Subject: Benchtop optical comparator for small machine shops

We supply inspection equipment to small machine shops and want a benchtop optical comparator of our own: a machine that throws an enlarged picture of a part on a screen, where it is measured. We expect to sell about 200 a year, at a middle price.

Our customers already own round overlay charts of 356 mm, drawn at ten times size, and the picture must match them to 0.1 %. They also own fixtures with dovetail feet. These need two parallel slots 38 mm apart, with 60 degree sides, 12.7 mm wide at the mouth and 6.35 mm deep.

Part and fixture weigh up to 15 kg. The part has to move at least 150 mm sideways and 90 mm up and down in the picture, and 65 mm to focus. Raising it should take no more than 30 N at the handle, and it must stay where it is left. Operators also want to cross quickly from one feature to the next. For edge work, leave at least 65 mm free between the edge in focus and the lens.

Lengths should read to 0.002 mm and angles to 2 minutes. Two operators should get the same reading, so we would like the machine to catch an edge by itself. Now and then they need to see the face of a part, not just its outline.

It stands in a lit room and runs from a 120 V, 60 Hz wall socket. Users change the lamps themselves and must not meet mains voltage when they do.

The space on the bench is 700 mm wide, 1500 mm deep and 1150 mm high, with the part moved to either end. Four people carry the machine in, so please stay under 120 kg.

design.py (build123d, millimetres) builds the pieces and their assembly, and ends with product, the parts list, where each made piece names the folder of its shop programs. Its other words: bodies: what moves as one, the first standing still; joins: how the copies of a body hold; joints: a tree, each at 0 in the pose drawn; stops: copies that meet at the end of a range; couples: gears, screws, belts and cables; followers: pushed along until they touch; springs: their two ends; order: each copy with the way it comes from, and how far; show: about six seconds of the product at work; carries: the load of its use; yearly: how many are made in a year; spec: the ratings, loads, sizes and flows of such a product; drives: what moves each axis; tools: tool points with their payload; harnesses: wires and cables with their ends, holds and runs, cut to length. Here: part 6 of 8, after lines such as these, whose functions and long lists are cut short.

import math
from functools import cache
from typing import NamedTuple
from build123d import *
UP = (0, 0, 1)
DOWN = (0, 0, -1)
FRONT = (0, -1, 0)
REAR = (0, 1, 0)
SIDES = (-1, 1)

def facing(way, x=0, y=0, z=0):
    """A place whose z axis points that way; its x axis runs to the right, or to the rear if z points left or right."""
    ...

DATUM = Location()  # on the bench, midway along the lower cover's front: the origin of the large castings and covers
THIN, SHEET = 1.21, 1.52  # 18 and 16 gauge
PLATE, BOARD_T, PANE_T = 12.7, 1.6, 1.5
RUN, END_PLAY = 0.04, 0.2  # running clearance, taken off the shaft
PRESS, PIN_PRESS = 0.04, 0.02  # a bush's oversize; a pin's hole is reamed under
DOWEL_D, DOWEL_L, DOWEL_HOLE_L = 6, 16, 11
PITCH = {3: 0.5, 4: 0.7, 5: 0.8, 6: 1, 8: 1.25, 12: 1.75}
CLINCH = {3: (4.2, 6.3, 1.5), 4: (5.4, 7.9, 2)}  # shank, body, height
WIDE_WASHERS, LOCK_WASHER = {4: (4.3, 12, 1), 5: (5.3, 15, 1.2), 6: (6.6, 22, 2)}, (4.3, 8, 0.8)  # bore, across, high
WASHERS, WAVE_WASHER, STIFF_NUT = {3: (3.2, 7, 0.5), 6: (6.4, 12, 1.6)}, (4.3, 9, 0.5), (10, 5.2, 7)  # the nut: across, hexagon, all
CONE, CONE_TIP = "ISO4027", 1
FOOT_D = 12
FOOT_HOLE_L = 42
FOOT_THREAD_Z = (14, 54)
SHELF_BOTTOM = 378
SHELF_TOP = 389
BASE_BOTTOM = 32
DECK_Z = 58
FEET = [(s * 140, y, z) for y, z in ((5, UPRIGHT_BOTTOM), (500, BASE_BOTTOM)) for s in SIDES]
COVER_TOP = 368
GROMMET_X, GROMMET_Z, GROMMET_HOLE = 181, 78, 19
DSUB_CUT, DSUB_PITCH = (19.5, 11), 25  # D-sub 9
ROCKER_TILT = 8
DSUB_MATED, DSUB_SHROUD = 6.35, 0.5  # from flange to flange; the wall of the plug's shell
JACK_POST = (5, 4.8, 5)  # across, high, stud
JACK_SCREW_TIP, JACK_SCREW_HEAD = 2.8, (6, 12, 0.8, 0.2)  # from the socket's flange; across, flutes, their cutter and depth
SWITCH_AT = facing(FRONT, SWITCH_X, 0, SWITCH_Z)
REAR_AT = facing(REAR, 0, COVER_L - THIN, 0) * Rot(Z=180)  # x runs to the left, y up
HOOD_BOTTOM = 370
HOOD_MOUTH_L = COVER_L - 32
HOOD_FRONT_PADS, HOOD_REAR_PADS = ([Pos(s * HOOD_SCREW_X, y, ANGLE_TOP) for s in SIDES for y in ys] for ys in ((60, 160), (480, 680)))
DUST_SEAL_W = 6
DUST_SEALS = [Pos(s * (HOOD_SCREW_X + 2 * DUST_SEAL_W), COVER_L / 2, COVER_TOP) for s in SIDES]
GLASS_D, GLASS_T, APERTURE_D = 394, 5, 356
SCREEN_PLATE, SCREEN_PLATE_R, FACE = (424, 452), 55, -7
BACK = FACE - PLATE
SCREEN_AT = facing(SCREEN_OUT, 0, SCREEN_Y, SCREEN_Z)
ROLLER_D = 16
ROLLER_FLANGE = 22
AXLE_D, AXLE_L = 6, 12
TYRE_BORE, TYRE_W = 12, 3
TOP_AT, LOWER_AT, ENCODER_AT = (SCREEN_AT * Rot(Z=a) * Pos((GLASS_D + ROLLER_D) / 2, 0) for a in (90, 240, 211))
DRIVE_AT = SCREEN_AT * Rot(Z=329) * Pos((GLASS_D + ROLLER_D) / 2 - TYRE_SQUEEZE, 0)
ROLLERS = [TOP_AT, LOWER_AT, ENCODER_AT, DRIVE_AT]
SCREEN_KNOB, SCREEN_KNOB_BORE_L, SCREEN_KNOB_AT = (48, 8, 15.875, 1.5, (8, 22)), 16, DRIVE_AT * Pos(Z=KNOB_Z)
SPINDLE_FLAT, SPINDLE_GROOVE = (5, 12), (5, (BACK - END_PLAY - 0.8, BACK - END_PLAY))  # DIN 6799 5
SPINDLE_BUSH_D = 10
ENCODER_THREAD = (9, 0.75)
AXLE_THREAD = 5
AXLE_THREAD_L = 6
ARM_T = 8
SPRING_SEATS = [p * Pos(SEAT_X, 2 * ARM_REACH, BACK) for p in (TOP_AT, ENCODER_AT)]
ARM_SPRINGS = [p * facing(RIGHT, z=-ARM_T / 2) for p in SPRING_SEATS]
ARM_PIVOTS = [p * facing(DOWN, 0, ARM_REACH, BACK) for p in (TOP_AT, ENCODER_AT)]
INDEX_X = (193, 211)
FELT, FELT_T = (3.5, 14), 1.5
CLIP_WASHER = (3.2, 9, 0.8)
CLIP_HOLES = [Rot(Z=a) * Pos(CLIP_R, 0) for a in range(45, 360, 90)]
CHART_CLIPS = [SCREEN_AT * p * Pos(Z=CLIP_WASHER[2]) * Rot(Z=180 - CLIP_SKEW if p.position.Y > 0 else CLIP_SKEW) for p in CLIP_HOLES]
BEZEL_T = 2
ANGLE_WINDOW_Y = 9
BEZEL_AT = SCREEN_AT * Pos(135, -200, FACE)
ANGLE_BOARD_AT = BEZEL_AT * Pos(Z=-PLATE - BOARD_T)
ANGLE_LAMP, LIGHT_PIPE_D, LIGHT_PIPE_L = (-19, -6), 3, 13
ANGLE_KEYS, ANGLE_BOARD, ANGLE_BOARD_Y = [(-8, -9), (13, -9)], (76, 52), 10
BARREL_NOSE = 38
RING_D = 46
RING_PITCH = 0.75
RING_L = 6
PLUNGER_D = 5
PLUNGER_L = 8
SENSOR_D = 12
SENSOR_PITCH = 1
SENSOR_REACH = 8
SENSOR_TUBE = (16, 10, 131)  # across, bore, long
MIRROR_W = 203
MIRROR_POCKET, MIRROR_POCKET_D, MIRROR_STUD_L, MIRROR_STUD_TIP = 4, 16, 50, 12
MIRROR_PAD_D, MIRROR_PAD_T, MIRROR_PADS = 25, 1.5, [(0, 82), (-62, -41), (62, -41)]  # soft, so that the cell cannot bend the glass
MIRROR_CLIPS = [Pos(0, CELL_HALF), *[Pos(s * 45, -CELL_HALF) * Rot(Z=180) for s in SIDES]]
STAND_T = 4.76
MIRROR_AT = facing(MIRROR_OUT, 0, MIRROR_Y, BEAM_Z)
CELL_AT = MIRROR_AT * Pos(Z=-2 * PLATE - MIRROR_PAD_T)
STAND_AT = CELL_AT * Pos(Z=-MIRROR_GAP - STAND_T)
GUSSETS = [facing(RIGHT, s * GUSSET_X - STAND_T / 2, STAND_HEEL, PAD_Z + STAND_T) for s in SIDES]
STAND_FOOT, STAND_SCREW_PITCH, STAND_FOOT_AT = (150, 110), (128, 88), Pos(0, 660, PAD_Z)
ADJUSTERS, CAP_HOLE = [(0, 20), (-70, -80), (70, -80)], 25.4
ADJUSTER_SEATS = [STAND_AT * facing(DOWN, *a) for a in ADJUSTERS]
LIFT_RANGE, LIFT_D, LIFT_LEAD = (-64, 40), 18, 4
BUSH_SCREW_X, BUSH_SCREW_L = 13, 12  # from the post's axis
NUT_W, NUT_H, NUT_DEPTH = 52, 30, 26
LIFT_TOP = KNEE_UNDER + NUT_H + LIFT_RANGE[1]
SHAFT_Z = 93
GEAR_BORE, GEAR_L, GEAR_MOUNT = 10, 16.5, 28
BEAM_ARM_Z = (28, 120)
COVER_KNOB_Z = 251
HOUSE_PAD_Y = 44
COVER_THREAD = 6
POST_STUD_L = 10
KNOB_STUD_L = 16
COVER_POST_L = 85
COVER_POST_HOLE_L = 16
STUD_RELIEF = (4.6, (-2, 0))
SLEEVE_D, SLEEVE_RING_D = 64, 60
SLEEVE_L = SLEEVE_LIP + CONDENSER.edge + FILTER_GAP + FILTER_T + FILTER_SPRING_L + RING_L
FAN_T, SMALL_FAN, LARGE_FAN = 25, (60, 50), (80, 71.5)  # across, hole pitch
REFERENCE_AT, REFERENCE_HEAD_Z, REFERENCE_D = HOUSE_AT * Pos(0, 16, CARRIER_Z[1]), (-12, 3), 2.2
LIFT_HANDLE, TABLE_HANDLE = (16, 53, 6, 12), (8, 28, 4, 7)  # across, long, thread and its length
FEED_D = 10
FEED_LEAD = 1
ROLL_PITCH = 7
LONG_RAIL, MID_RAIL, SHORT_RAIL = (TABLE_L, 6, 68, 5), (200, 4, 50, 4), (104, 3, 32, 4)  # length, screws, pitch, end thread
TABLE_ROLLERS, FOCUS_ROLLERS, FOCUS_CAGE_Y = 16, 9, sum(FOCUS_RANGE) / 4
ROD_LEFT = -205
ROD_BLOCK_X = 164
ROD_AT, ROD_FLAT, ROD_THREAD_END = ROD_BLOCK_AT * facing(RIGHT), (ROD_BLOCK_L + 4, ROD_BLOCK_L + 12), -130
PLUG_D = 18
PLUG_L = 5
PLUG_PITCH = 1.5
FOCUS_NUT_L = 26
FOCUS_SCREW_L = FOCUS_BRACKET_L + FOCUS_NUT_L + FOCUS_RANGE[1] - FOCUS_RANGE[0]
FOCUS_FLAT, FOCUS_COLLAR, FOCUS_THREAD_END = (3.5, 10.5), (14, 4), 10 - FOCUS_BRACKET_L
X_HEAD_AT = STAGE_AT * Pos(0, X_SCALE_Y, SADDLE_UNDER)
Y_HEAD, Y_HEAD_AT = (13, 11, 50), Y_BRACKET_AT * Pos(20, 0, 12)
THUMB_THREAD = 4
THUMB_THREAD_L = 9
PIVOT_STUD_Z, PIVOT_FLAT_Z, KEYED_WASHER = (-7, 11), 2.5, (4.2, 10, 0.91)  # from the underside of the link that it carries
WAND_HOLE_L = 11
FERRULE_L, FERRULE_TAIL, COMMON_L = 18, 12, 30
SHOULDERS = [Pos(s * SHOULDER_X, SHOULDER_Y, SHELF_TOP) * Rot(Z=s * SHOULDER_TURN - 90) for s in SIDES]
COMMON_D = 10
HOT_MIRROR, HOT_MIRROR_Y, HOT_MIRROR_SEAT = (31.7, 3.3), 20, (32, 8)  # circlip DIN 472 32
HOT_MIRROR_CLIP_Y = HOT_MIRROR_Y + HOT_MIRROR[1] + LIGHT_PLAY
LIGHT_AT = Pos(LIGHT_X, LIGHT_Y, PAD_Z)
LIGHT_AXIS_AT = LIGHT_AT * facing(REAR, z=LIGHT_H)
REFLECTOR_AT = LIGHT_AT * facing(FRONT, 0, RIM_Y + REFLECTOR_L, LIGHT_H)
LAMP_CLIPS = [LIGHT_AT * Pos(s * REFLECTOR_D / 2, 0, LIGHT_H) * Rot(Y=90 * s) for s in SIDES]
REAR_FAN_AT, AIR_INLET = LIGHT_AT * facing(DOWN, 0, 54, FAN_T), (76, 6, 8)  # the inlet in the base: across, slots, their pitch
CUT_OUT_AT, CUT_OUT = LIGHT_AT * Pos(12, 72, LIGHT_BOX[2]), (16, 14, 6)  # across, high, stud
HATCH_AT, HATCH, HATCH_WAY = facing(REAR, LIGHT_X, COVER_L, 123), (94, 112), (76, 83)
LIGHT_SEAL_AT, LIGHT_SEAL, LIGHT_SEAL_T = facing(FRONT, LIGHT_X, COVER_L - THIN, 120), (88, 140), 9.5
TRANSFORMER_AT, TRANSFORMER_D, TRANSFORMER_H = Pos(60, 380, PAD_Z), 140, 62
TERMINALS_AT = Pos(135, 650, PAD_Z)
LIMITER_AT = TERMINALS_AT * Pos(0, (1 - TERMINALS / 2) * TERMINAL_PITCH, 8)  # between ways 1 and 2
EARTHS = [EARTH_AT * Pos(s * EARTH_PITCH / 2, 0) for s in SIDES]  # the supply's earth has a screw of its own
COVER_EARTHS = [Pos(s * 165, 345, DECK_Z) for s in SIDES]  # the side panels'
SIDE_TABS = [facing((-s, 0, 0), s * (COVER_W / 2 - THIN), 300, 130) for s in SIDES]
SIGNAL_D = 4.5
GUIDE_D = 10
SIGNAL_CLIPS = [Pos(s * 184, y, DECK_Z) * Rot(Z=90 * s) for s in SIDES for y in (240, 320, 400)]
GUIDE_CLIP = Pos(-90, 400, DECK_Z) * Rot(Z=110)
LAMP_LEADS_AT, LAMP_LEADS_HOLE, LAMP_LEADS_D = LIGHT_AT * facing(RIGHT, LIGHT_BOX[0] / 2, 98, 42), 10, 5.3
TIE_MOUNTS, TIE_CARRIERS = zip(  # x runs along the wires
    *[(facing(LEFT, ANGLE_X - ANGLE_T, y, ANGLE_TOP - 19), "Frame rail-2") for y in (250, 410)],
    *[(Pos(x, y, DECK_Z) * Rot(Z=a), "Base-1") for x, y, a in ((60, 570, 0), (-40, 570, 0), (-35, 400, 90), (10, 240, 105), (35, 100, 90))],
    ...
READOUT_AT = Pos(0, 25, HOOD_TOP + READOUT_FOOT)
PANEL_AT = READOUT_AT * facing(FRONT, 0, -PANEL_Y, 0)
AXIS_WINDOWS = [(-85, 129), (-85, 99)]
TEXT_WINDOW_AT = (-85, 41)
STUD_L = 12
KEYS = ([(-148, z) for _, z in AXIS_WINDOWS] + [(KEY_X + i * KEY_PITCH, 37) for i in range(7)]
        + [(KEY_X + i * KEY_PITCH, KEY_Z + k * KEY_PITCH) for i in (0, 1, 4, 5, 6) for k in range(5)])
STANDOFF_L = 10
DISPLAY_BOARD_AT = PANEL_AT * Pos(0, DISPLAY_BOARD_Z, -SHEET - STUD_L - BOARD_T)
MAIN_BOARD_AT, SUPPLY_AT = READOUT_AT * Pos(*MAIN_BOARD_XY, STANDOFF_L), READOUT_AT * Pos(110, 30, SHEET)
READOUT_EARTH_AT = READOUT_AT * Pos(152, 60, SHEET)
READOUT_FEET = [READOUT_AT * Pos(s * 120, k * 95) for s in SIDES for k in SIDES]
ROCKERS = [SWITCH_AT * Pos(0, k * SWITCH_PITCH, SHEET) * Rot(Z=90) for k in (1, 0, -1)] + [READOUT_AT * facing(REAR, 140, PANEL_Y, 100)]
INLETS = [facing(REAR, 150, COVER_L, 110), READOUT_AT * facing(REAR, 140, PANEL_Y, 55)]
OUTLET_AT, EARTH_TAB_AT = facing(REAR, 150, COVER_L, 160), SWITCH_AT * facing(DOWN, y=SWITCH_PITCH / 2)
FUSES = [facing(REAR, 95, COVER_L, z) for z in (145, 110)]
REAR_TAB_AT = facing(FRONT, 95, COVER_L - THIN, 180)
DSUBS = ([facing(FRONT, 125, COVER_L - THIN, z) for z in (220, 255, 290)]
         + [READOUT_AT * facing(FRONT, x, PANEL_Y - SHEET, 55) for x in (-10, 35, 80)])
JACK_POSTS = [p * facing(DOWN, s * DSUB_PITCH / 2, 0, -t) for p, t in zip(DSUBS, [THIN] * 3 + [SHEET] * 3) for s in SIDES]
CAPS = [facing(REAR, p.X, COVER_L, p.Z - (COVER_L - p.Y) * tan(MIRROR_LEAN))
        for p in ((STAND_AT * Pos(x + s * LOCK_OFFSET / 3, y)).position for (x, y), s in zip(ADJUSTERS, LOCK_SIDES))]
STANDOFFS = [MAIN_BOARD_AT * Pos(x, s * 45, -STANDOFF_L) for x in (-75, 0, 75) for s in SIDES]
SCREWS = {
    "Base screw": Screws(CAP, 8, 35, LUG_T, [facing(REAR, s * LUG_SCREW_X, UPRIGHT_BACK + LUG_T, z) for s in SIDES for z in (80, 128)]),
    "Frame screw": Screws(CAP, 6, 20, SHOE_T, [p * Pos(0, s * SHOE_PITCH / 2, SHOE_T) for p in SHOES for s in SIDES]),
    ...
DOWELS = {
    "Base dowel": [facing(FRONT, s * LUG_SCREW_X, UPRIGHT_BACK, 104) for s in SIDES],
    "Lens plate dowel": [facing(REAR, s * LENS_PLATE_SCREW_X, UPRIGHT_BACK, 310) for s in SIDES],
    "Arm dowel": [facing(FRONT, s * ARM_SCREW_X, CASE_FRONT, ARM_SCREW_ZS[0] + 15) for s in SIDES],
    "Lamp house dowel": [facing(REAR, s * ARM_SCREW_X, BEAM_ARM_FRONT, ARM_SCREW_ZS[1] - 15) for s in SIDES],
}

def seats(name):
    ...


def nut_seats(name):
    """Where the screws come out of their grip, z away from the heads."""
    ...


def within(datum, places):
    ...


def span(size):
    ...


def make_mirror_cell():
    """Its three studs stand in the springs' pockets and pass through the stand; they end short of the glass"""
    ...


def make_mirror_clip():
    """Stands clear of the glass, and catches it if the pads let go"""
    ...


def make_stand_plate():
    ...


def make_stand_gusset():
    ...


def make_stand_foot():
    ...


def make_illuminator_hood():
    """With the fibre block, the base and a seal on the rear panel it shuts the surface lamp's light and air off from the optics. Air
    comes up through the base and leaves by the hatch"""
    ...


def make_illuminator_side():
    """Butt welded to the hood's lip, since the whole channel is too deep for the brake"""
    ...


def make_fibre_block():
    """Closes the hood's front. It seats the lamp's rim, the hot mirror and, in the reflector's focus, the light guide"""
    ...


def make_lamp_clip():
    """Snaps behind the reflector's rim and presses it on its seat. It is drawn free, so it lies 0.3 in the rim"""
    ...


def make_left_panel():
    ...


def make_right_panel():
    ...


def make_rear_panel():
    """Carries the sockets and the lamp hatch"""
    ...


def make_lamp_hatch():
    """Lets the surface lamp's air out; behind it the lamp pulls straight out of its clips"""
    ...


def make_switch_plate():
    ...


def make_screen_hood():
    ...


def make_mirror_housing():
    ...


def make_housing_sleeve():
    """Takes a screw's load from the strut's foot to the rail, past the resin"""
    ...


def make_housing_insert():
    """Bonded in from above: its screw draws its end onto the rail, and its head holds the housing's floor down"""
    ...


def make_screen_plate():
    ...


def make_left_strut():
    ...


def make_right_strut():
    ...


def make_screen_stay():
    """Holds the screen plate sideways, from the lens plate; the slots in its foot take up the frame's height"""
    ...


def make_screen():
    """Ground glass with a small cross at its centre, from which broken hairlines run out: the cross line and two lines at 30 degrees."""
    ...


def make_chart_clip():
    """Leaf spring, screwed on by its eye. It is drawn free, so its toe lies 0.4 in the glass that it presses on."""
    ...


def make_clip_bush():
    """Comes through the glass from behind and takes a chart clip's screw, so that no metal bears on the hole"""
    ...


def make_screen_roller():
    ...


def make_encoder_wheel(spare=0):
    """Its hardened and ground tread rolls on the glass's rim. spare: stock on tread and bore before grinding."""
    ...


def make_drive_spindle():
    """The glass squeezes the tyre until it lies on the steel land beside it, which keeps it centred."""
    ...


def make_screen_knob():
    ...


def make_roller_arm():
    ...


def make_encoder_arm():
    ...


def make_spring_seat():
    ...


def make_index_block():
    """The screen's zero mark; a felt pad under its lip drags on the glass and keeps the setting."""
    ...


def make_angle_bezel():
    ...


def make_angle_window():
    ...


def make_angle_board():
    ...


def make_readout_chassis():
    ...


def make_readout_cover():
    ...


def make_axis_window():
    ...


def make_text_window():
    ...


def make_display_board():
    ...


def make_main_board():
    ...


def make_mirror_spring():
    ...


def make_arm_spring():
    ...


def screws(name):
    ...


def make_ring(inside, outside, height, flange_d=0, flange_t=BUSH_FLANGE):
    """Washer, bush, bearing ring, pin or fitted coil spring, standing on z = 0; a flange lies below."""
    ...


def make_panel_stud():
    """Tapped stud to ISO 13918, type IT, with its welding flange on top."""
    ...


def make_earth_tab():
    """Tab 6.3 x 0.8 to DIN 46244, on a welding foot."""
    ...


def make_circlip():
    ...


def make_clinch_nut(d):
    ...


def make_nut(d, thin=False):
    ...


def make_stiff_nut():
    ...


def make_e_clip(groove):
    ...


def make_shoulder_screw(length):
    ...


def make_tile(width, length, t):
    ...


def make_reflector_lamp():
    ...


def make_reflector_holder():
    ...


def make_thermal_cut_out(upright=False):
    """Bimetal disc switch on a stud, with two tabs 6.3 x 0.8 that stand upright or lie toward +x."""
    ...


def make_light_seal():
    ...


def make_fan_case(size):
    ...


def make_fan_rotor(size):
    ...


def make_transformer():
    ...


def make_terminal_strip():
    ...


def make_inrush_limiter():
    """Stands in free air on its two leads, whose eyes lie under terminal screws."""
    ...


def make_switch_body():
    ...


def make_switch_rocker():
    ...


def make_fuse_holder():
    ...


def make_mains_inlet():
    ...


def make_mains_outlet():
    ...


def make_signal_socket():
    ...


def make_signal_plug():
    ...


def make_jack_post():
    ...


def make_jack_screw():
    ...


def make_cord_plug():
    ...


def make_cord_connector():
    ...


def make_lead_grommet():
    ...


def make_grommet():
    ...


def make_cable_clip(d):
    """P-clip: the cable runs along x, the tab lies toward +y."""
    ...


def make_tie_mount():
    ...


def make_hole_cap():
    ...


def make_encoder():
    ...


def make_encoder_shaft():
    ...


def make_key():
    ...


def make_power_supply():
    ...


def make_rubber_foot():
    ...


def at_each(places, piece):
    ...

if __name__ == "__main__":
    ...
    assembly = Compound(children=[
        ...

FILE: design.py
        STAND_FOOT_AT * make_stand_foot(),  # Stand foot-1
        STAND_AT * make_stand_plate(),  # Stand plate-1
        *at_each(GUSSETS, make_stand_gusset()),  # Stand gusset
        *screws("Mirror stand screw"),  # Mirror stand screw
        *at_each([STAND_AT * Pos(*a, STAND_T) for a in ADJUSTERS], make_mirror_spring()),  # Mirror spring
        CELL_AT * make_mirror_cell(),  # Mirror cell-1
        *at_each([CELL_AT * Pos(*a, MIRROR_STUD_TIP) for a in ADJUSTERS], make_ring(0, 6, -MIRROR_STUD_L)),  # Mirror stud
        *at_each(ADJUSTER_SEATS, make_ring(*WASHERS[6])),  # Mirror washer
        *at_each([p * Pos(Z=WASHERS[6][2]) for p in ADJUSTER_SEATS], make_stiff_nut()),  # Mirror nut
        *at_each([CELL_AT * Pos(*p, PLATE) for p in MIRROR_PADS], make_ring(0, MIRROR_PAD_D, MIRROR_PAD_T)),  # Mirror pad
        MIRROR_AT * Pos(Z=-PLATE) * make_tile(MIRROR_W, MIRROR_W, PLATE),  # Mirror-1
        *at_each([CELL_AT * p for p in MIRROR_CLIPS], make_mirror_clip()),  # Mirror clip
        *screws("Mirror clip screw"),  # Mirror clip screw
        *screws("Mirror lock screw"),  # Mirror lock screw
        REAR_FAN_AT * make_fan_case(LARGE_FAN),  # Rear fan case-1
        REAR_FAN_AT * make_fan_rotor(LARGE_FAN),  # Rear fan rotor-1
        *screws("Rear fan screw"),  # Rear fan screw
        LIGHT_AT * make_illuminator_hood(),  # Illuminator hood-1
        LIGHT_AT * make_illuminator_side(),  # Illuminator side-1
        LAMP_LEADS_AT * make_lead_grommet(),  # Lamp lead grommet-1
        CUT_OUT_AT * facing(DOWN, z=-SHEET) * make_clinch_nut(4),  # Cut-out nut-1
        CUT_OUT_AT * make_thermal_cut_out(),  # Thermal cut-out-1
        *screws("Illuminator screw"),  # Illuminator screw
        LIGHT_AT * make_fibre_block(),  # Fibre block-1
        *screws("Fibre block screw"),  # Fibre block screw
        LIGHT_AXIS_AT * facing(DOWN, z=PLATE) * make_ring(0, COMMON_D - RUN, COMMON_L),  # Common ferrule-1
        *screws("Common ferrule set screw"),  # Common ferrule set screw
        LIGHT_AXIS_AT * Pos(Z=HOT_MIRROR_Y) * make_ring(0, *HOT_MIRROR),  # Hot mirror-1
        LIGHT_AXIS_AT * Pos(Z=HOT_MIRROR_CLIP_Y) * make_circlip(),  # Hot mirror circlip-1
        *at_each(LAMP_CLIPS, make_lamp_clip()),  # Lamp clip
        *screws("Lamp clip screw"),  # Lamp clip screw
        REFLECTOR_AT * make_reflector_lamp(),  # Surface lamp-1
        REFLECTOR_AT * make_reflector_holder(),  # Surface lamp holder-1
        TRANSFORMER_AT * make_transformer(),  # Transformer-1
        *screws("Transformer screw"),  # Transformer screw
        TERMINALS_AT * make_terminal_strip(),  # Terminal strip-1
        *screws("Terminal strip screw"),  # Terminal strip screw
        LIMITER_AT * make_inrush_limiter(),  # Inrush limiter-1
        *screws("Limiter screw"),  # Limiter screw
        *at_each([*EARTHS, *COVER_EARTHS, READOUT_EARTH_AT], make_ring(*LOCK_WASHER)),  # Earth washer
        *screws("Earth screw"),  # Earth screw
        *screws("Cover earth screw"),  # Cover earth screw
        *at_each(SIGNAL_CLIPS, make_cable_clip(SIGNAL_D)),  # Cable clip
        GUIDE_CLIP * make_cable_clip(GUIDE_D),  # Guide clip-1
        *screws("Cable clip screw"),  # Cable clip screw
        *at_each(TIE_MOUNTS, make_tie_mount()),  # Tie mount

        DATUM * make_left_panel(),  # Left panel-1
        DATUM * make_right_panel(),  # Right panel-1
        *screws("Side panel screw"),  # Side panel screw
        *at_each(SIDE_TABS, make_earth_tab()),  # Side earth tab
        *at_each([facing(FRONT, s * GROMMET_X, 0, GROMMET_Z) for s in SIDES], make_grommet()),  # Grommet
        *at_each(nut_seats("Rear panel screw"), make_clinch_nut(4)),  # Panel nut
        SWITCH_AT * make_switch_plate(),  # Switch plate-1
        *at_each(nut_seats("Switch plate screw"), make_clinch_nut(3)),  # Switch plate nut
        *screws("Switch plate screw"),  # Switch plate screw
        EARTH_TAB_AT * make_earth_tab(),  # Earth tab-1

        *at_each(ROCKERS, make_switch_body()),  # Rocker switch
        *at_each([p * Rot(Y=-ROCKER_TILT) for p in ROCKERS], make_switch_rocker()),  # Switch rocker
        REAR_AT * make_rear_panel(),  # Rear panel-1
        *screws("Rear panel screw"),  # Rear panel screw
        INLETS[0] * make_mains_inlet(),  # Mains inlet-1
        INLETS[1] * make_mains_inlet(),  # Readout inlet-1
        OUTLET_AT * make_mains_outlet(),  # Mains outlet-1
        FUSES[0] * make_fuse_holder(),  # Profile fuse-1
        FUSES[1] * make_fuse_holder(),  # Surface fuse-1
        REAR_TAB_AT * make_earth_tab(),  # Rear earth tab-1
        *at_each(DSUBS, make_signal_socket()),  # Signal socket
        *at_each(JACK_POSTS, make_jack_post()),  # Jack post
        *at_each(CAPS, make_hole_cap()),  # Hole cap
        LIGHT_SEAL_AT * make_light_seal(),  # Light seal-1
        HATCH_AT * make_lamp_hatch(),  # Lamp hatch-1
        *at_each(nut_seats("Hatch screw"), make_clinch_nut(4)),  # Hatch nut
        *screws("Hatch screw"),  # Hatch screw

        DATUM * make_screen_hood(),  # Screen hood-1
        DATUM * make_mirror_housing(),  # Mirror housing-1
        *at_each(DUST_SEALS, make_tile(DUST_SEAL_W, HOOD_MOUTH_L, HOOD_BOTTOM - COVER_TOP)),  # Dust seal
        *at_each(HOOD_FRONT_PADS, make_housing_sleeve()),  # Housing sleeve
        *at_each(HOOD_REAR_PADS, make_housing_insert()),  # Housing insert
        *screws("Housing front screw"),  # Housing front screw
        *screws("Housing rear screw"),  # Housing rear screw
        SCREEN_AT * make_screen_plate(),  # Screen plate-1
        DATUM * make_left_strut(),  # Left strut-1
        DATUM * make_right_strut(),  # Right strut-1
        *screws("Strut screw"),  # Strut screw
        DATUM * make_screen_stay(),  # Screen stay-1
        *screws("Stay head screw"),  # Stay head screw
        *screws("Stay foot screw"),  # Stay foot screw
        SCREEN_AT * Pos(Z=-GLASS_T) * make_screen(),  # Screen-1
        *at_each(CHART_CLIPS, make_chart_clip()),  # Chart clip
        *at_each([SCREEN_AT * p * facing(DOWN) for p in CLIP_HOLES], make_clip_bush()),  # Clip bush
        *at_each([SCREEN_AT * p for p in CLIP_HOLES], make_ring(*CLIP_WASHER)),  # Clip washer
        *screws("Chart clip screw"),  # Chart clip screw
        *at_each([p * Pos(Z=FACE) for p in ROLLERS], make_ring(AXLE_D + 0.1, ROLLER_FLANGE, -GLASS_T - FACE)),  # Glass washer
        *at_each([TOP_AT, LOWER_AT], make_screen_roller()),  # Screen roller
        *at_each([p * Pos(Z=FACE) for p in (TOP_AT, LOWER_AT)], make_shoulder_screw(AXLE_L)),  # Roller axle
        TOP_AT * Pos(Z=BACK) * make_roller_arm(),  # Roller arm-1
        ENCODER_AT * Pos(Z=BACK) * make_encoder_arm(),  # Encoder arm-1
        *at_each(ARM_PIVOTS, make_shoulder_screw(ARM_T)),  # Arm pivot
        *screws("Blanking screw"),  # Blanking screw
        *at_each(SPRING_SEATS, make_spring_seat()),  # Spring seat
        *screws("Spring seat screw"),  # Spring seat screw
        *at_each(ARM_SPRINGS, make_arm_spring()),  # Arm spring
        ENCODER_AT * Pos(Z=BACK - ARM_T) * make_encoder(),  # Encoder-1
        ENCODER_AT * make_encoder_shaft(),  # Encoder shaft-1
        ENCODER_AT * make_encoder_wheel(),  # Encoder wheel-1
        *screws("Encoder wheel set screw"),  # Encoder wheel set screw
        DRIVE_AT * Pos(Z=-GLASS_T) * make_ring(TYRE_BORE, ROLLER_D, TYRE_W),  # Tyre-1
        DRIVE_AT * Pos(Z=BACK) * make_ring(AXLE_D, SPINDLE_BUSH_D + PRESS, 12),  # Spindle bush-1
        DRIVE_AT * make_drive_spindle(),  # Drive spindle-1
        DRIVE_AT * Pos(Z=BACK - END_PLAY - 0.73) * make_e_clip(SPINDLE_GROOVE[0]),  # Spindle clip-1
        SCREEN_KNOB_AT * make_screen_knob(),  # Screen knob-1
        *screws("Screen knob set screw"),  # Screen knob set screw
        SCREEN_AT * make_index_block(),  # Index block-1
        SCREEN_AT * Pos((INDEX_X[0] + GLASS_D / 2) / 2, 0) * make_tile(*FELT, FELT_T),  # Felt pad-1
        *screws("Index screw"),  # Index screw
        BEZEL_AT * make_angle_bezel(),  # Angle bezel-1
        BEZEL_AT * Pos(0, ANGLE_WINDOW_Y) * make_angle_window(),  # Angle window-1
        BEZEL_AT * Pos(*ANGLE_LAMP, BEZEL_T - LIGHT_PIPE_L) * make_ring(0, LIGHT_PIPE_D + 2 * PRESS, LIGHT_PIPE_L),  # Light pipe-1
        ANGLE_BOARD_AT * make_angle_board(),  # Angle board-1
        *at_each([ANGLE_BOARD_AT * Pos(*p, BOARD_T) for p in ANGLE_KEYS], make_key()),  # Angle key
        *screws("Angle board screw"),  # Angle board screw

        READOUT_AT * make_readout_chassis(),  # Readout chassis-1
        *at_each(READOUT_FEET, make_rubber_foot()),  # Readout foot
        *at_each([PANEL_AT * Pos(*p, -PANE_T) for p in AXIS_WINDOWS], make_axis_window()),  # Axis window
        PANEL_AT * Pos(*TEXT_WINDOW_AT, -PANE_T) * make_text_window(),  # Text window-1
        *at_each(nut_seats("Display board screw"), make_panel_stud()),  # Panel stud
        DISPLAY_BOARD_AT * make_display_board(),  # Display board-1
        *at_each([PANEL_AT * Pos(*p, -SHEET - STUD_L) for p in KEYS], make_key()),  # Readout key
        *screws("Display board screw"),  # Display board screw
        *at_each(STANDOFFS, make_ring(3, CLINCH[3][0], STANDOFF_L)),  # Standoff
        MAIN_BOARD_AT * make_main_board(),  # Main board-1
        *screws("Main board screw"),  # Main board screw
        SUPPLY_AT * make_power_supply(),  # Power supply-1
        *screws("Supply screw"),  # Supply screw
        *at_each(nut_seats("Readout cover screw"), make_clinch_nut(3)),  # Readout nut
        READOUT_AT * make_readout_cover(),  # Readout cover-1
        *screws("Readout cover screw"),  # Readout cover screw
        *screws("Readout earth screw"),  # Readout earth screw
        *at_each(nut_seats("Readout earth screw"), make_nut(4)),  # Readout earth nut
        *at_each(DSUBS, make_signal_plug()),  # Signal plug
        *at_each([p * facing(DOWN, x) for p in DSUBS for x in span(DSUB_PITCH)], make_jack_screw()),  # Jack screw
        OUTLET_AT * make_cord_plug(),  # Cord plug-1
        INLETS[1] * make_cord_connector(),  # Cord connector-1
    ])


# ---------------------------------------------------------------- product
def made(name, material, finish, **more):
    return {name: {"folder": name.lower().replace(" ", "_"), "material": material, "finish": finish, **more}}


def bought(name, what, finish=None, **more):
    return {name: {"bought": what, **({"finish": finish} if finish else {}), **more}}


def point(place, x=0, y=0, z=0):
    return [round(v, 4) for v in (place * Pos(x, y, z)).position]


def way(place, x=0, y=0, z=1):
    return [round(v, 6) for v in (place * Pos(x, y, z)).position - place.position]


def thread(male, d, pitch, start, end, place=DATUM):
    return {"male": male, "d": d, "pitch": pitch, "from": point(place, z=start), "to": point(place, z=end)}


def coarse(male, d, start, end, place=DATUM):
    return thread(male, d, PITCH[d], start, end, place)


def copies(name, *numbers):
    """Copies by number; of a set of screws, all."""
    return [f"{name}-{n}" for n in numbers or range(1, len(seats(name)) + 1 if name in SCREWS else 2)]


def every(*names):
    return [copy for name in names for copy in copies(name)]


def first(name, count):
    return copies(name, *range(1, count + 1))


def joined(names, to, how):
    return [[name, to, how] for name in names]


def hinge(name, on, place, **more):
    return {"name": name, "type": "hinge", "on": on, "moves": name, "at": point(place), "axis": way(place), **more}


def slide(name, on, place, axis, travel, moves=None, **more):
    return {"name": name, "type": "slide", "on": on, "moves": moves or name, "at": point(place), "axis": axis, "range": travel, **more}


def put(names, comes_from=None, travel=40, **more):
    return {"put": [names] if isinstance(names, str) else names, **({"from": comes_from, "travel": travel} if comes_from else {}), **more}


def put_along(names, places, travel):
    """Each copy comes in along its place's z axis; those that come the same way share a step."""
    steps = {}
    for name, place in zip(names, places):
        steps.setdefault(tuple(way(place)), []).append(name)
    return [put(alike, axis, travel) for axis, alike in steps.items()]


def screw_in(*names):
    return [step for name in names for step in put_along(copies(name), seats(name), SCREWS[name].length + 2)]


def reach_in(name, inward, *moves):
    """Screws in a closed room, a step for each side: out of their holes, toward the middle, then along the moves."""
    steps = []
    for s in SIDES:
        side = {copy: seat for copy, seat in zip(copies(name), seats(name)) if s * seat.position.X > 0}
        steps.append(put(list(side), path=[way(seats(name)[0], z=SCREWS[name].length + 2), [-s * inward, 0, 0], *moves]))
    return steps


def clamp_pivot(n):
    return [put(f"{name}-{n}", UP) for name in PIVOT_CLAMP]


def group(name, *steps):
    return {"group": name, "steps": list(steps)}


TEAL = "#2c6068 paint"
CREAM = "#d9d7ab paint"
BLACK = "black paint"
CHARCOAL = "#2f2d31 paint"
ANODISED, RED_FILTER = "black anodised", "#c8284b plastic"
CAST_AL = "aluminium A356"
BAR_AL = "aluminium 6061-T6"
SHEET_AL = "aluminium 5052-H32"
SHEET_STEEL = "steel DC01"
MILD = "mild steel S235"
FREE_STEEL, BRONZE, BRASS = "free-cutting steel 11SMnPb30", "bronze CuSn12", "brass C360"
TABLE_SCALE, LIFT_SCALE = (f"sealed glass scale with read head, {length} mm, 0.001 mm, 5 V" for length in (200, 220))
LAMP_FAN = "fan 60 x 60 x 25 with shaded-pole motor, 24 V AC 4 W"
REAR_FAN = "all-metal fan 80 x 80 x 25 with shaded-pole motor, 24 V AC 9 W"
ENCODER = "optical encoder 24 mm, 256 lines, 5 V, ball bearing shaft 6"
CIRCLIP = "circlip for bores DIN 472 32 x 1.2"
THRUST = "thrust ball bearing 51100, 10 x 24 x 9"
SWITCH = "snap-in rocker switch 21 x 15, 125 V 16 A"
SWITCHES = ("power", "profile", "surface", "readout")
WINGS = ("left", "right")
PIVOT_CLAMP = ("Keyed washer", "Pivot wave washer", "Thumb nut")
CAGES = [(axis, n) for axis in ("focus", "table") for n in (1, 2)]
CAGE_RANGE = {axis: [s * (rail[0] - rollers * ROLL_PITCH) / 2 - shift for s in SIDES]
              for axis, rail, rollers, shift in (("focus", SHORT_RAIL, FOCUS_ROLLERS, FOCUS_CAGE_Y), ("table", MID_RAIL, TABLE_ROLLERS, 0))}

PIECES = {
    **made("Upright", CAST_AL, TEAL, threads=[coarse(False, FOOT_D, 0, FOOT_HOLE_L - 6, Pos(*p)) for p in FEET[:2]]
           + [coarse(False, THUMB_THREAD, SHELF_BOTTOM - SHELF_TOP, 0, p) for p in SHOULDERS]),
    **made("Base", CAST_AL, TEAL, threads=[coarse(False, FOOT_D, 0, DECK_Z - BASE_BOTTOM, Pos(*p)) for p in FEET[2:]]),
    **made("Frame shoe", MILD, BLACK),
    **made("Frame leg", MILD, BLACK),
    **made("Frame tie", MILD, BLACK),
    **made("Frame rail", MILD, BLACK),
    **bought("Panel pin", "ISO2338 4x6"),
    **made("Lifting stirrup", SHEET_STEEL, BLACK),
    **bought("Foot nut", "ISO4035 M12"),
    **bought("Levelling foot", "levelling foot M12 x 40, pad 38", "blackened steel", grams=105,
             threads=[coarse(True, FOOT_D, *FOOT_THREAD_Z)]),

    **made("Gear case", BAR_AL, TEAL),
    **made("Foot bush", BRONZE, "bronze"),
    **made("Lift screw", "steel C45", "blackened steel",
           threads=[thread(True, LIFT_D, LIFT_LEAD, BEAM_ARM_Z[1] + 0.5, LIFT_TOP, Pos(Z=GEAR_MOUNT - SHAFT_Z))]),
    **made("Lift nut", BRONZE, "bronze", threads=[thread(False, LIFT_D, LIFT_LEAD, 0, NUT_H)]),
    **made("Lift shaft", FREE_STEEL, "blackened steel"),
    **made("Lift handwheel", BAR_AL, ANODISED),
    **made("Guide post", "hardened shaft steel", "steel"),
    **made("Knee", "cast iron", TEAL),
    **bought("Lift handle", "revolving handle 16 x 53, M6", "black plastic", grams=28,
             threads=[coarse(True, LIFT_HANDLE[2], -LIFT_HANDLE[3], 0)]),
    **bought("Neck bush", "sintered bronze flanged bush 12 x 16 x 10", "bronze", material="sintered bronze"),
    **bought("Lift shim", "shim ring DIN 988 12 x 18 x 1", "steel", grams=1.1),
    **bought("Lift clip", "DIN6799 9"),
    **bought("Shaft bush", "sintered bronze flanged bush 12 x 16 x 18", "bronze", material="sintered bronze"),
    **bought("Thrust bearing seat", THRUST, "steel", grams=13),
    **bought("Thrust bearing washer", THRUST, "steel", grams=7),
    **bought("Mitre gear", "steel mitre gear, module 1.5, 20 teeth, bore 10", "steel", grams=54,
             threads=[coarse(False, 4, 5, 12, facing(REAR, z=5))]),
    **bought("Lift stop washer", "washer DIN 440 M6, 22 x 2", "blackened steel", grams=5),
    **bought("Ball bush", "adjustable linear ball bearing LM20UU-AJ, slit, sealed and greased, 20 x 32 x 42", "steel", grams=87),
    **bought("Bush preload screw", "cone point set screw ISO 4027 M5 x 12 with locking patch", "blackened steel", grams=1.3,
             threads=[coarse(True, 5, 2 - BUSH_SCREW_L, 0)]),
    **made("Bush spacer", BAR_AL, "aluminium"),
    **bought("Bush circlip", CIRCLIP, "blackened steel", material="spring steel", flexible=True, grams=2.2),

    **made("Arm", CAST_AL, TEAL),
    **made("Lamp house", CAST_AL, TEAL,
           threads=[coarse(False, COVER_THREAD, 0, POST_STUD_L + 1, facing(REAR, 0, HOUSE_PAD_Y, COVER_KNOB_Z))]),
    **made("Lamp cover", CAST_AL, TEAL),
    **made("Baffle", SHEET_STEEL, BLACK),
    **bought("Baffle nut", "ISO4032 M3"),
    **made("Lamp carrier", SHEET_STEEL, "zinc steel"),
    **bought("Lamp holder nut", "CLINCH M3"),
    **bought("Lamp fan nut", "CLINCH M4"),
    **made("Air plate", SHEET_STEEL, "zinc steel"),
    **made("Air seal", "silicone", "black rubber", flexible=True),
    **bought("Lamp house cut-out", "bimetal thermal cut-out on a stud M4, opens at 60 C, 15 A", "black plastic", grams=8,
             threads=[coarse(True, 4, -CUT_OUT[2], 0)]),
    **bought("Reference nut", "CLINCH M4"),
    **bought("Reference head", "glass fibre head M4 x 12, for 350 C", "stainless steel", grams=2,
             threads=[coarse(True, 4, REFERENCE_HEAD_Z[0], 0)]),
    **made("Cover post", FREE_STEEL, "zinc steel",
           threads=[coarse(True, COVER_THREAD, 1 - POST_STUD_L, STUD_RELIEF[1][0]),
                    coarse(False, COVER_THREAD, COVER_POST_L - COVER_POST_HOLE_L + 3, COVER_POST_L)]),
    **bought("Cover knob", "fluted phenolic knob 33 with steel stud M6 x 16", "black plastic", grams=19,
             threads=[coarse(True, COVER_THREAD, -KNOB_STUD_L, STUD_RELIEF[1][0])]),
    **made("Condenser sleeve", BAR_AL, ANODISED, threads=[thread(False, SLEEVE_RING_D, RING_PITCH, SLEEVE_L - RING_L - 0.5, SLEEVE_L)]),
    **made("Condenser spacer", BAR_AL, ANODISED),
    **made("Condenser ring", BRASS, "brass", threads=[thread(True, SLEEVE_RING_D, RING_PITCH, 0, RING_L)]),
    **bought("Condenser", "aspheric condenser lens 58, B270, f 54", "clear", material="glass", grams=77),
    **bought("Heat filter", "toughened heat absorbing glass 58 x 3", "clear", material="glass", grams=20),
    **bought("Filter wave washer", "wave spring washer 54 x 58, 2 free, 25 N at 1", "stainless steel",
             material="stainless spring steel 301", flexible=True, grams=0.8),
    **bought("Profile lamp holder", "ceramic lamp holder G6.35, 10 A", "white plastic", material="steatite", grams=12),
    **bought("Profile lamp", "halogen capsule G6.35, 24 V 150 W", "clear", material="glass", grams=4),
    **bought("Lamp fan case", LAMP_FAN, "black plastic", grams=70),
    **bought("Lamp fan rotor", LAMP_FAN, "black plastic", grams=30),
    **bought("Finger guard", "wire finger guard 60 x 60", "zinc steel", grams=10),

    **made("Saddle", "cast iron", TEAL),
    **made("Table", "steel C45", "nickel"),
    **made("Table skirt", SHEET_STEEL, TEAL),
    **made("Table rail", "tool steel O1", "steel"),
    **made("Middle rail", "tool steel O1", "steel"),
    **made("Focus rail", "tool steel O1", "steel"),
    **bought("Table cage", "crossed roller cage, 16 rollers of 4", "steel", grams=9),
    **bought("Focus cage", "crossed roller cage, 9 rollers of 4", "steel", grams=5),
    **bought("Cage washer", "washer ISO 7093 M4, 12 x 1", "blackened steel", grams=0.8),
    **bought("Table lock nut", "ISO4035 M4", "blackened steel"),
    **bought("Focus lock nut", "ISO4035 M4", "blackened steel"),
    **made("Focus bracket", BAR_AL, TEAL),
    **made("Focus knob", BAR_AL, ANODISED),
    **made("Focus screw", FREE_STEEL, "blackened steel", threads=[thread(True, FEED_D, FEED_LEAD, -FOCUS_SCREW_L, FOCUS_THREAD_END)]),
    **made("Focus nut", BRONZE, "bronze", threads=[thread(False, FEED_D, FEED_LEAD, 0, FOCUS_NUT_L, facing(REAR))]),
    **bought("Focus bush", "sintered bronze flanged bush 8 x 12 x 12", "bronze", material="sintered bronze"),
    **bought("Focus wave washer", "DIN137 M8"),
    **bought("Focus stop washer", "washer ISO 7093 M5, 15 x 1.2", "steel", grams=1.5),
    **bought("Skirt washer", "washer ISO 7093 M5, 15 x 1.2", "blackened steel", grams=1.5),
    **made("Table rod", "alloy steel 42CrMo4", "nickel",
           threads=[thread(True, FEED_D, FEED_LEAD, ROD_LEFT - ROD_BLOCK_X, ROD_THREAD_END)]),
    **made("Rod block", BAR_AL, ANODISED),
    **made("Bearing spacer", BRASS, "brass"),
    **made("Table handwheel", BAR_AL, ANODISED),
    **bought("Table handle", "revolving handle 8 x 28, M4", "stainless steel", grams=9,
             threads=[coarse(True, TABLE_HANDLE[2], -TABLE_HANDLE[3], 0)]),
    **bought("Rod bearing outer", "BEARING 688"),
    **bought("Rod bearing inner", "BEARING 688"),
    **made("Release block", BAR_AL, ANODISED),
    **made("Release cam", "steel C45", "steel"),
    **made("Release lever", "stainless steel 303", "stainless steel"),
    **made("Half nut", BRONZE, "bronze"),
    **made("Half nut spring", "spring steel", "steel"),
    **made("Lever spring", "spring steel", "steel"),
    **bought("Spring plug", "screw plug M18 x 1.5", "blackened steel", grams=9, threads=[thread(True, PLUG_D, PLUG_PITCH, -PLUG_L, 0)]),
    **bought("Cam clip", "DIN6799 3.2"),
    **bought("Lever stop pin", "ISO2338 3x8"),
    **bought("Table scale", TABLE_SCALE, "aluminium", grams=210),
    **bought("Table read head", TABLE_SCALE, "black plastic", grams=45,
             threads=[coarse(False, 3, 0, 8, p) for p in within(X_HEAD_AT, nut_seats("Table head screw"))]),
    **bought("Lift scale", LIFT_SCALE, "aluminium", grams=240),
    **bought("Lift read head", LIFT_SCALE, "black plastic", grams=30,
             threads=[coarse(False, 3, 0, 8, p) for p in within(Y_HEAD_AT, nut_seats("Lift head screw"))]),
    **made("Table head bracket", BAR_AL, "aluminium"),
    **made("Lift head bracket", BAR_AL, TEAL),

    **made("Lens plate", BAR_AL, ANODISED),
    **made("Drive cover", SHEET_STEEL, BLACK),
    **made("Lens mount", BAR_AL, ANODISED),
    **made("Lens barrel", BRASS, "#3b2a1a paint", threads=[thread(False, RING_D, RING_PITCH, BARREL_NOSE - RING_L - 0.5, BARREL_NOSE)]),
    **made("Lens spacer", BAR_AL, ANODISED),
    **made("Rear spacer", BAR_AL, ANODISED),
    **made("Lens stop", BAR_AL, ANODISED),
    **made("Lens ring", BRASS, "brass", threads=[thread(True, RING_D, RING_PITCH, 0, RING_L)]),
    **bought("Bayonet pin", "ISO2338 3x6"),
    **bought("Bayonet stop pin", "ISO2338 3x12"),
    **bought("Lens plunger", "ball plunger M5 x 8", "steel", grams=1, threads=[coarse(True, PLUNGER_D, -PLUNGER_L, 0)]),
    **bought("Front element", "coated cemented achromat 45, LAK9 10.5 and SF5 3, R 49.7 / -74 / -217, f 59", "clear", material="glass",
             grams=58),
    **bought("Middle element", "coated plano-concave lens 42, SF5 3, R -30, f -45", "clear", material="glass", grams=38),
    **bought("Rear element", "coated cemented achromat 42, SF5 3 and LAK9 7, R 660 / 94 / -80.4, f 102", "clear", material="glass",
             grams=44),
    **made("Splitter block", BAR_AL, ANODISED),
    **made("Sensor cup", BAR_AL, ANODISED),
    **made("Sensor tube", BAR_AL, ANODISED, threads=[thread(False, SENSOR_D, SENSOR_PITCH, -1.5 * SENSOR_REACH, 0, Pos(Z=SENSOR_TUBE[2]))]),
    **bought("Sensor tube washer", "ISO7089 M3"),
    **bought("Sensor nut", "ISO4035 M12x1"),
    **bought("Splitter glass", "plate beam splitter 54 x 74 x 1.1, 10 % reflecting, back coated", "clear", material="glass", grams=11),
    **bought("Relay lens", "coated cemented achromat 12.7, BK7 3 and SF5 1.5, R 91.6 / -66.7 / -198, f 150", "clear", material="glass",
             grams=1.8),
    **bought("Edge sensor", "visible light photo sensor M12 with pinhole 0.025 and lamp reference input, switches on their ratio, 5 V",
             "steel", grams=25, threads=[thread(True, SENSOR_D, SENSOR_PITCH, 0, 35)]),
    **made("Fibre link", "structural steel S355", "blackened steel"),
    **made("Fibre post", "stainless steel 303", "stainless steel", threads=[coarse(False, THUMB_THREAD, 2.5 - WAND_HOLE_L, 0)]),
    **made("Pivot stud", FREE_STEEL, "blackened steel", threads=[coarse(True, THUMB_THREAD, *PIVOT_STUD_Z)]),
    **made("Keyed washer", "stainless steel 304", "stainless steel"),
    **bought("Pivot wave washer", "DIN137 M4"),
    **bought("Thumb nut", "knurled thumb nut M4, blind, head 17", "blackened steel", grams=15,
             threads=[coarse(False, THUMB_THREAD, 0, THUMB_THREAD_L)]),
    **bought("Elbow nut", "ISO4032 M4"),
    **bought("Fibre ferrule", "light guide ferrule 6 x 18", "stainless steel", grams=3),
    **bought("Common ferrule", "light guide ferrule 10 x 30", "stainless steel", grams=12),

    **made("Stand foot", MILD, BLACK),
    **made("Stand plate", MILD, BLACK),
    **made("Stand gusset", MILD, BLACK),
    **made("Mirror cell", BAR_AL, ANODISED),
    **made("Mirror spring", "spring steel", "steel"),
    **bought("Mirror", "front surface mirror 203 x 203 x 12.7", "chrome", material="glass", grams=1310),
    **made("Mirror clip", SHEET_STEEL, "blackened steel"),
    **bought("Mirror pad", "silicone rubber disc 25 x 1.5, 40 Shore A", "black rubber", material="silicone", grams=0.8),
    **bought("Mirror stud", "ROD M6x50"),
    **bought("Mirror washer", "ISO7089 M6"),
    **bought("Mirror nut", "ISO7040 M6"),
    **made("Illuminator hood", SHEET_STEEL, "blackened steel"),
    **made("Illuminator side", SHEET_STEEL, "blackened steel"),
    **made("Fibre block", BAR_AL, ANODISED),
    **made("Lamp clip", "stainless spring steel 301", "stainless steel", flexible=True),
    **bought("Hot mirror", "borosilicate hot mirror 31.7 x 3.3, reflects infrared", "clear", material="glass", grams=6),
    **bought("Hot mirror circlip", CIRCLIP, "blackened steel", material="spring steel", flexible=True, grams=2.2),
    **bought("Thermal cut-out", "bimetal thermal cut-out on a stud M4, opens at 105 C, 15 A", "black plastic", grams=8,
             threads=[coarse(True, 4, -CUT_OUT[2], 0)]),
    **bought("Cut-out nut", "CLINCH M4"),
    **bought("Surface lamp holder", "ceramic push-on lamp holder GX5.3 with PTFE leads, 12 A", "white plastic", material="steatite",
             grams=12),
    **bought("Surface lamp", "halogen cold-mirror reflector lamp GX5.3, 24 V 250 W", "chrome", material="glass", grams=25),
    **bought("Transformer", "toroidal transformer 120 V to 24 V, 500 VA, potted centre, with thermal fuse", "black plastic", grams=4400),
    **bought("Terminal strip", "barrier terminal strip, 11 ways with 3 jumpers, 300 V 20 A", "black plastic", grams=70,
             threads=[coarse(False, 3, 0, 6, p) for p in within(TERMINALS_AT, nut_seats("Limiter screw"))]),
    **bought("Inrush limiter", "NTC inrush current limiter, disc 22, 5 ohm, 7 A", "black plastic", grams=7),
    **bought("Earth washer", "serrated lock washer DIN 6798 A 4.3", "zinc steel", grams=0.2),

    **bought("Cable clip", "nylon P-clip 4.5", "black plastic", material="PA6"),
    **bought("Guide clip", "nylon P-clip 10", "black plastic", material="PA6"),
    **bought("Cable grip", "slit rubber strain relief grommet 7, for cable of 4.5", "black rubber", material="rubber", grams=0.4),
    **bought("Tie mount", "self-adhesive cable tie mount 19 x 19", "black plastic", material="PA6"),
    **made("Left panel", SHEET_STEEL, CREAM, inside=BLACK),
    **made("Right panel", SHEET_STEEL, CREAM, inside=BLACK),
    **made("Rear panel", SHEET_STEEL, CREAM, inside=BLACK),
    **made("Lamp hatch", SHEET_STEEL, CREAM),
    **made("Switch plate", SHEET_AL, ANODISED),
    **bought("Earth tab", "weld tab 6.3 x 0.8", "aluminium", material=SHEET_AL),
    **bought("Side earth tab", "steel weld tab 6.3 x 0.8", "steel", material=SHEET_STEEL),
    **bought("Rear earth tab", "steel weld tab 6.3 x 0.8", "steel", material=SHEET_STEEL),
    **bought("Grommet", "slit rubber grommet 19, bore 4.5", "black rubber", material="rubber", grams=5),
    **bought("Lamp lead grommet", "silicone grommet 10, bore 5.3", "black rubber", material="silicone", grams=1),
    **bought("Hole cap", "rubber blanking cap 25.4", "black rubber", material="rubber", grams=3),
    **bought("Light seal", "self-adhesive silicone foam gasket 88 x 140 x 9.5", "black rubber", material="foam", grams=9),
    **bought("Panel nut", "CLINCH M4"),
    **bought("Hatch nut", "CLINCH M4"),
    **bought("Switch plate nut", "CLINCH M3"),
    **bought("Rocker switch", SWITCH, "black plastic", material="PA6", grams=4),
    **bought("Switch rocker", SWITCH, "black plastic", material="PA6", grams=1),
    **bought("Profile fuse", "snap-in fuse holder 20 A with fuse 6.3 x 32, 10 A slow", "black plastic", material="PA6", grams=12),
    **bought("Surface fuse", "snap-in fuse holder 20 A with fuse 6.3 x 32, 15 A slow", "black plastic", material="PA6", grams=12),
    **bought("Mains inlet", "snap-in mains inlet IEC 60320 C14 with fuse, 6.3 A slow", "black plastic", material="PA6", grams=18),
    **bought("Readout inlet", "snap-in mains inlet IEC 60320 C14 with fuse, 2 A slow", "black plastic", material="PA6", grams=18),
    **bought("Mains outlet", "snap-in mains outlet IEC 60320 C13", "black plastic", material="PA6", grams=14),
    **bought("Signal socket", "D-sub 9 panel socket", "steel", grams=8,
             threads=[coarse(False, 3, 0, 4, Pos(s * DSUB_PITCH / 2, 0)) for s in SIDES]),
    **bought("Rear fan case", REAR_FAN, BLACK, grams=200),
    **bought("Rear fan rotor", REAR_FAN, BLACK, grams=80),

    **made("Screen hood", "cast polyurethane", CREAM),  # matt black behind the screen plate
    **made("Mirror housing", "cast polyurethane", CREAM, inside=BLACK),
    **made("Screen plate", BAR_AL, CREAM),
    **made("Left strut", SHEET_STEEL, BLACK),
    **made("Right strut", SHEET_STEEL, BLACK),
    **made("Screen stay", SHEET_STEEL, BLACK),
    **made("Housing sleeve", FREE_STEEL, "zinc steel"),
    **made("Housing insert", BRASS, "brass"),
    **bought("Dust seal", "self-adhesive foam strip 6 x 3", "black rubber", material="foam", grams=2),
    **made("Screen", "soda-lime glass", "#8d8781 matt"),
    **made("Chart clip", "stainless spring steel 301", "blackened steel", flexible=True),
    **made("Clip bush", "acetal (POM)", "black plastic"),
    **bought("Clip washer", "nylon washer 3.2 x 9 x 0.8", "black plastic", material="PA6", grams=0.05),
    **made("Screen roller", "acetal (POM)", "black plastic"),
    **made("Encoder wheel", "steel C45", "blackened steel"),
    **made("Drive spindle", FREE_STEEL, "blackened steel"),
    **made("Screen knob", BAR_AL, ANODISED),
    **made("Index block", BAR_AL, ANODISED),
    **made("Roller arm", BAR_AL, ANODISED),
    **made("Encoder arm", BAR_AL, ANODISED),
    **made("Spring seat", BAR_AL, ANODISED),
    **made("Arm spring", "spring steel", "steel"),
    **bought("Glass washer", "nylon washer 6.1 x 22 x 2", "black plastic", material="PA6", grams=0.8),
    **bought("Roller axle", "shoulder screw 6 x 12, M5", "blackened steel", grams=5,
             threads=[coarse(True, AXLE_THREAD, -AXLE_THREAD_L, 0)]),
    **bought("Arm pivot", "shoulder screw 6 x 8, M5", "blackened steel", grams=4, threads=[coarse(True, AXLE_THREAD, -AXLE_THREAD_L, 0)]),
    **bought("Encoder", ENCODER, "black plastic", grams=22, threads=[thread(True, *ENCODER_THREAD, 0, 7)]),
    **bought("Encoder shaft", ENCODER, "steel", grams=9),
    **bought("Tyre", "friction tyre 12 x 16 x 3, NBR 70", "black rubber", material="rubber", grams=0.3),
    **bought("Spindle clip", "DIN6799 5"),
    **bought("Spindle bush", "sintered bronze bush 6 x 10 x 12", "bronze", material="sintered bronze"),
    **bought("Felt pad", "self-adhesive felt pad 3.5 x 14 x 2", "black felt", material="felt", grams=0.1),
    **made("Angle bezel", BAR_AL, "#4a4a50 paint"),
    **made("Angle window", "acrylic", RED_FILTER),
    **made("Angle board", "FR4", "green"),
    **bought("Angle key", "tactile key switch 12 x 12 with cap", "white plastic", grams=1.5),
    **bought("Light pipe", "press-in LED light pipe 3 x 13", RED_FILTER, material="PC", grams=0.1),

    **made("Readout chassis", SHEET_AL, CHARCOAL),
    **made("Readout cover", SHEET_AL, CHARCOAL),
    **made("Axis window", "acrylic", RED_FILTER),
    **made("Text window", "acrylic", RED_FILTER),
    **made("Display board", "FR4", "green"),
    **made("Main board", "FR4", "green"),
    **bought("Readout key", "tactile key switch 12 x 12 with cap", "white plastic", grams=1.5),
    **bought("Readout foot", "FOOT 20x12", "black rubber"),
    **bought("Panel stud", "tapped weld stud M3, 6 x 12", "aluminium", material=SHEET_AL, threads=[coarse(False, 3, 0, 9)]),
    **bought("Standoff", "STANDOFF M3x10"),
    **bought("Readout nut", "CLINCH M3"),
    **bought("Readout earth nut", "ISO4032 M4"),
    **bought("Signal plug", "moulded D-sub 9 cable plug", "grey plastic", material="PVC", grams=18),
    **bought("Jack post", "D-sub jack post M3, hexagon 5 x 4.8, stud 5", "nickel", grams=0.8,
             threads=[coarse(True, 3, -JACK_POST[2], 0), coarse(False, 3, 1, JACK_POST[1])]),
    **bought("Jack screw", "knurled thumb screw M3 of the D-sub plug", "nickel", grams=2.5,
             threads=[coarse(True, 3, JACK_SCREW_TIP, DSUB_MATED)]),
    **bought("Cord plug", "moulded cord plug IEC 60320 C14", "black plastic", material="PVC", grams=25),

    **bought("Cord connector", "moulded cord plug IEC 60320 C13", "black plastic", material="PVC", grams=25),
    **bought("Power supply", "enclosed power supply 120 V to 5 V, 25 W", "aluminium", grams=200,
             threads=[coarse(False, 3, 0, 5, p) for p in within(SUPPLY_AT, nut_seats("Supply screw"))]),
    **{name: {"bought": f"{s.standard} M{s.d}x{s.length}", "finish": "blackened steel"}
       for name, s in SCREWS.items() if s.standard != CONE},
    **{name: {"bought": f"ISO2338 {DOWEL_D}x{DOWEL_L}"} for name in DOWELS},
}

# What is only set or changed goes with the body that it is clamped to: the mirror's tilt, the condenser, the lamp carrier, the feet, the
# lens in its bayonet and the fibre posts under their thumb nuts. The handles' sleeves turn on their pins
BODIES = {
    "frame": ["Upright-1", "Base-1"],
    "lift wheel": [*every("Lift shaft", "Lift handwheel", "Lift handle", "Handwheel set screw"), "Mitre gear-2", "Gear set screw-2"],
    "lift screw": [*every("Lift screw", "Lift stop washer", "Lift stop screw", "Thrust bearing washer", "Lift shim", "Lift clip"),
                   "Mitre gear-1", "Gear set screw-1"],
    "knee": [*every("Knee", "Bush preload screw", "Lift nut", "Lift nut screw", "Knee rail screw", "Focus nut", "Focus nut screw",
                    "Lift read head", "Lift head bracket", "Lift head screw", "Lift head bracket screw"),
             *first("Ball bush", 4), *first("Bush spacer", 2), *first("Bush circlip", 4), *copies("Middle rail", 1, 2)],
    "saddle": [*every("Saddle", "Saddle rail screw", "Focus rail screw", "Focus cage stop", "Focus preload screw", "Table cage stop",
                      "Focus bracket", "Focus bracket screw", "Focus oil plug", "Cable grip", "Lever spring",
                      "Release block", "Release block screw", "Spring plug", "Half nut spring", "Table read head", "Table head bracket",
                      "Table head screw", "Table head bracket screw"),
               *copies("Middle rail", 3, 4), *first("Focus rail", 2), *first("Focus bush", 2), *first("Lever stop pin", 2),
               *first("Cage washer", 8), *first("Focus lock nut", 3)],
    **{f"{axis} cage {n}": [f"{axis.title()} cage-{n}"] for axis, n in CAGES},
    "focus knob": every("Focus screw", "Focus knob", "Focus wave washer", "Focus knob set screw", "Focus stop washer", "Focus stop screw"),
    "table": [*every("Table", "Table rail screw", "Table preload screw", "Table skirt", "Skirt screw", "Rod block", "Rod block screw",
                     "Bearing spacer", "Spacer set screw", "Table scale", "Table scale screw"),
              *first("Table rail", 2), *first("Skirt washer", 4), *first("Rod bearing outer", 2), *first("Table lock nut", 5)],
    "table wheel": [*every("Table rod", "Table handwheel", "Table handle", "Table wheel set screw"), *first("Rod bearing inner", 2)],
    "release": every("Release cam", "Release lever", "Lever set screw", "Cam clip"),
    "half nut": ["Half nut-1"],
    "screen": [*every("Screen", "Chart clip screw"), *first("Chart clip", 4), *first("Clip bush", 4), *first("Clip washer", 4)],
    "screen knob": every("Drive spindle", "Tyre", "Screen knob", "Screen knob set screw", "Spindle clip"),
    "roller arm": ["Roller arm-1", "Roller axle-1", "Glass washer-1"],
    "top roller": ["Screen roller-1"],
    "lower roller": ["Screen roller-2"],
    "encoder arm": every("Encoder arm", "Encoder"),
    "encoder wheel": [*every("Encoder shaft", "Encoder wheel", "Encoder wheel set screw"), "Glass washer-3"],
    **{f"{name} switch": [f"Switch rocker-{n}"] for n, name in enumerate(SWITCHES, 1)},
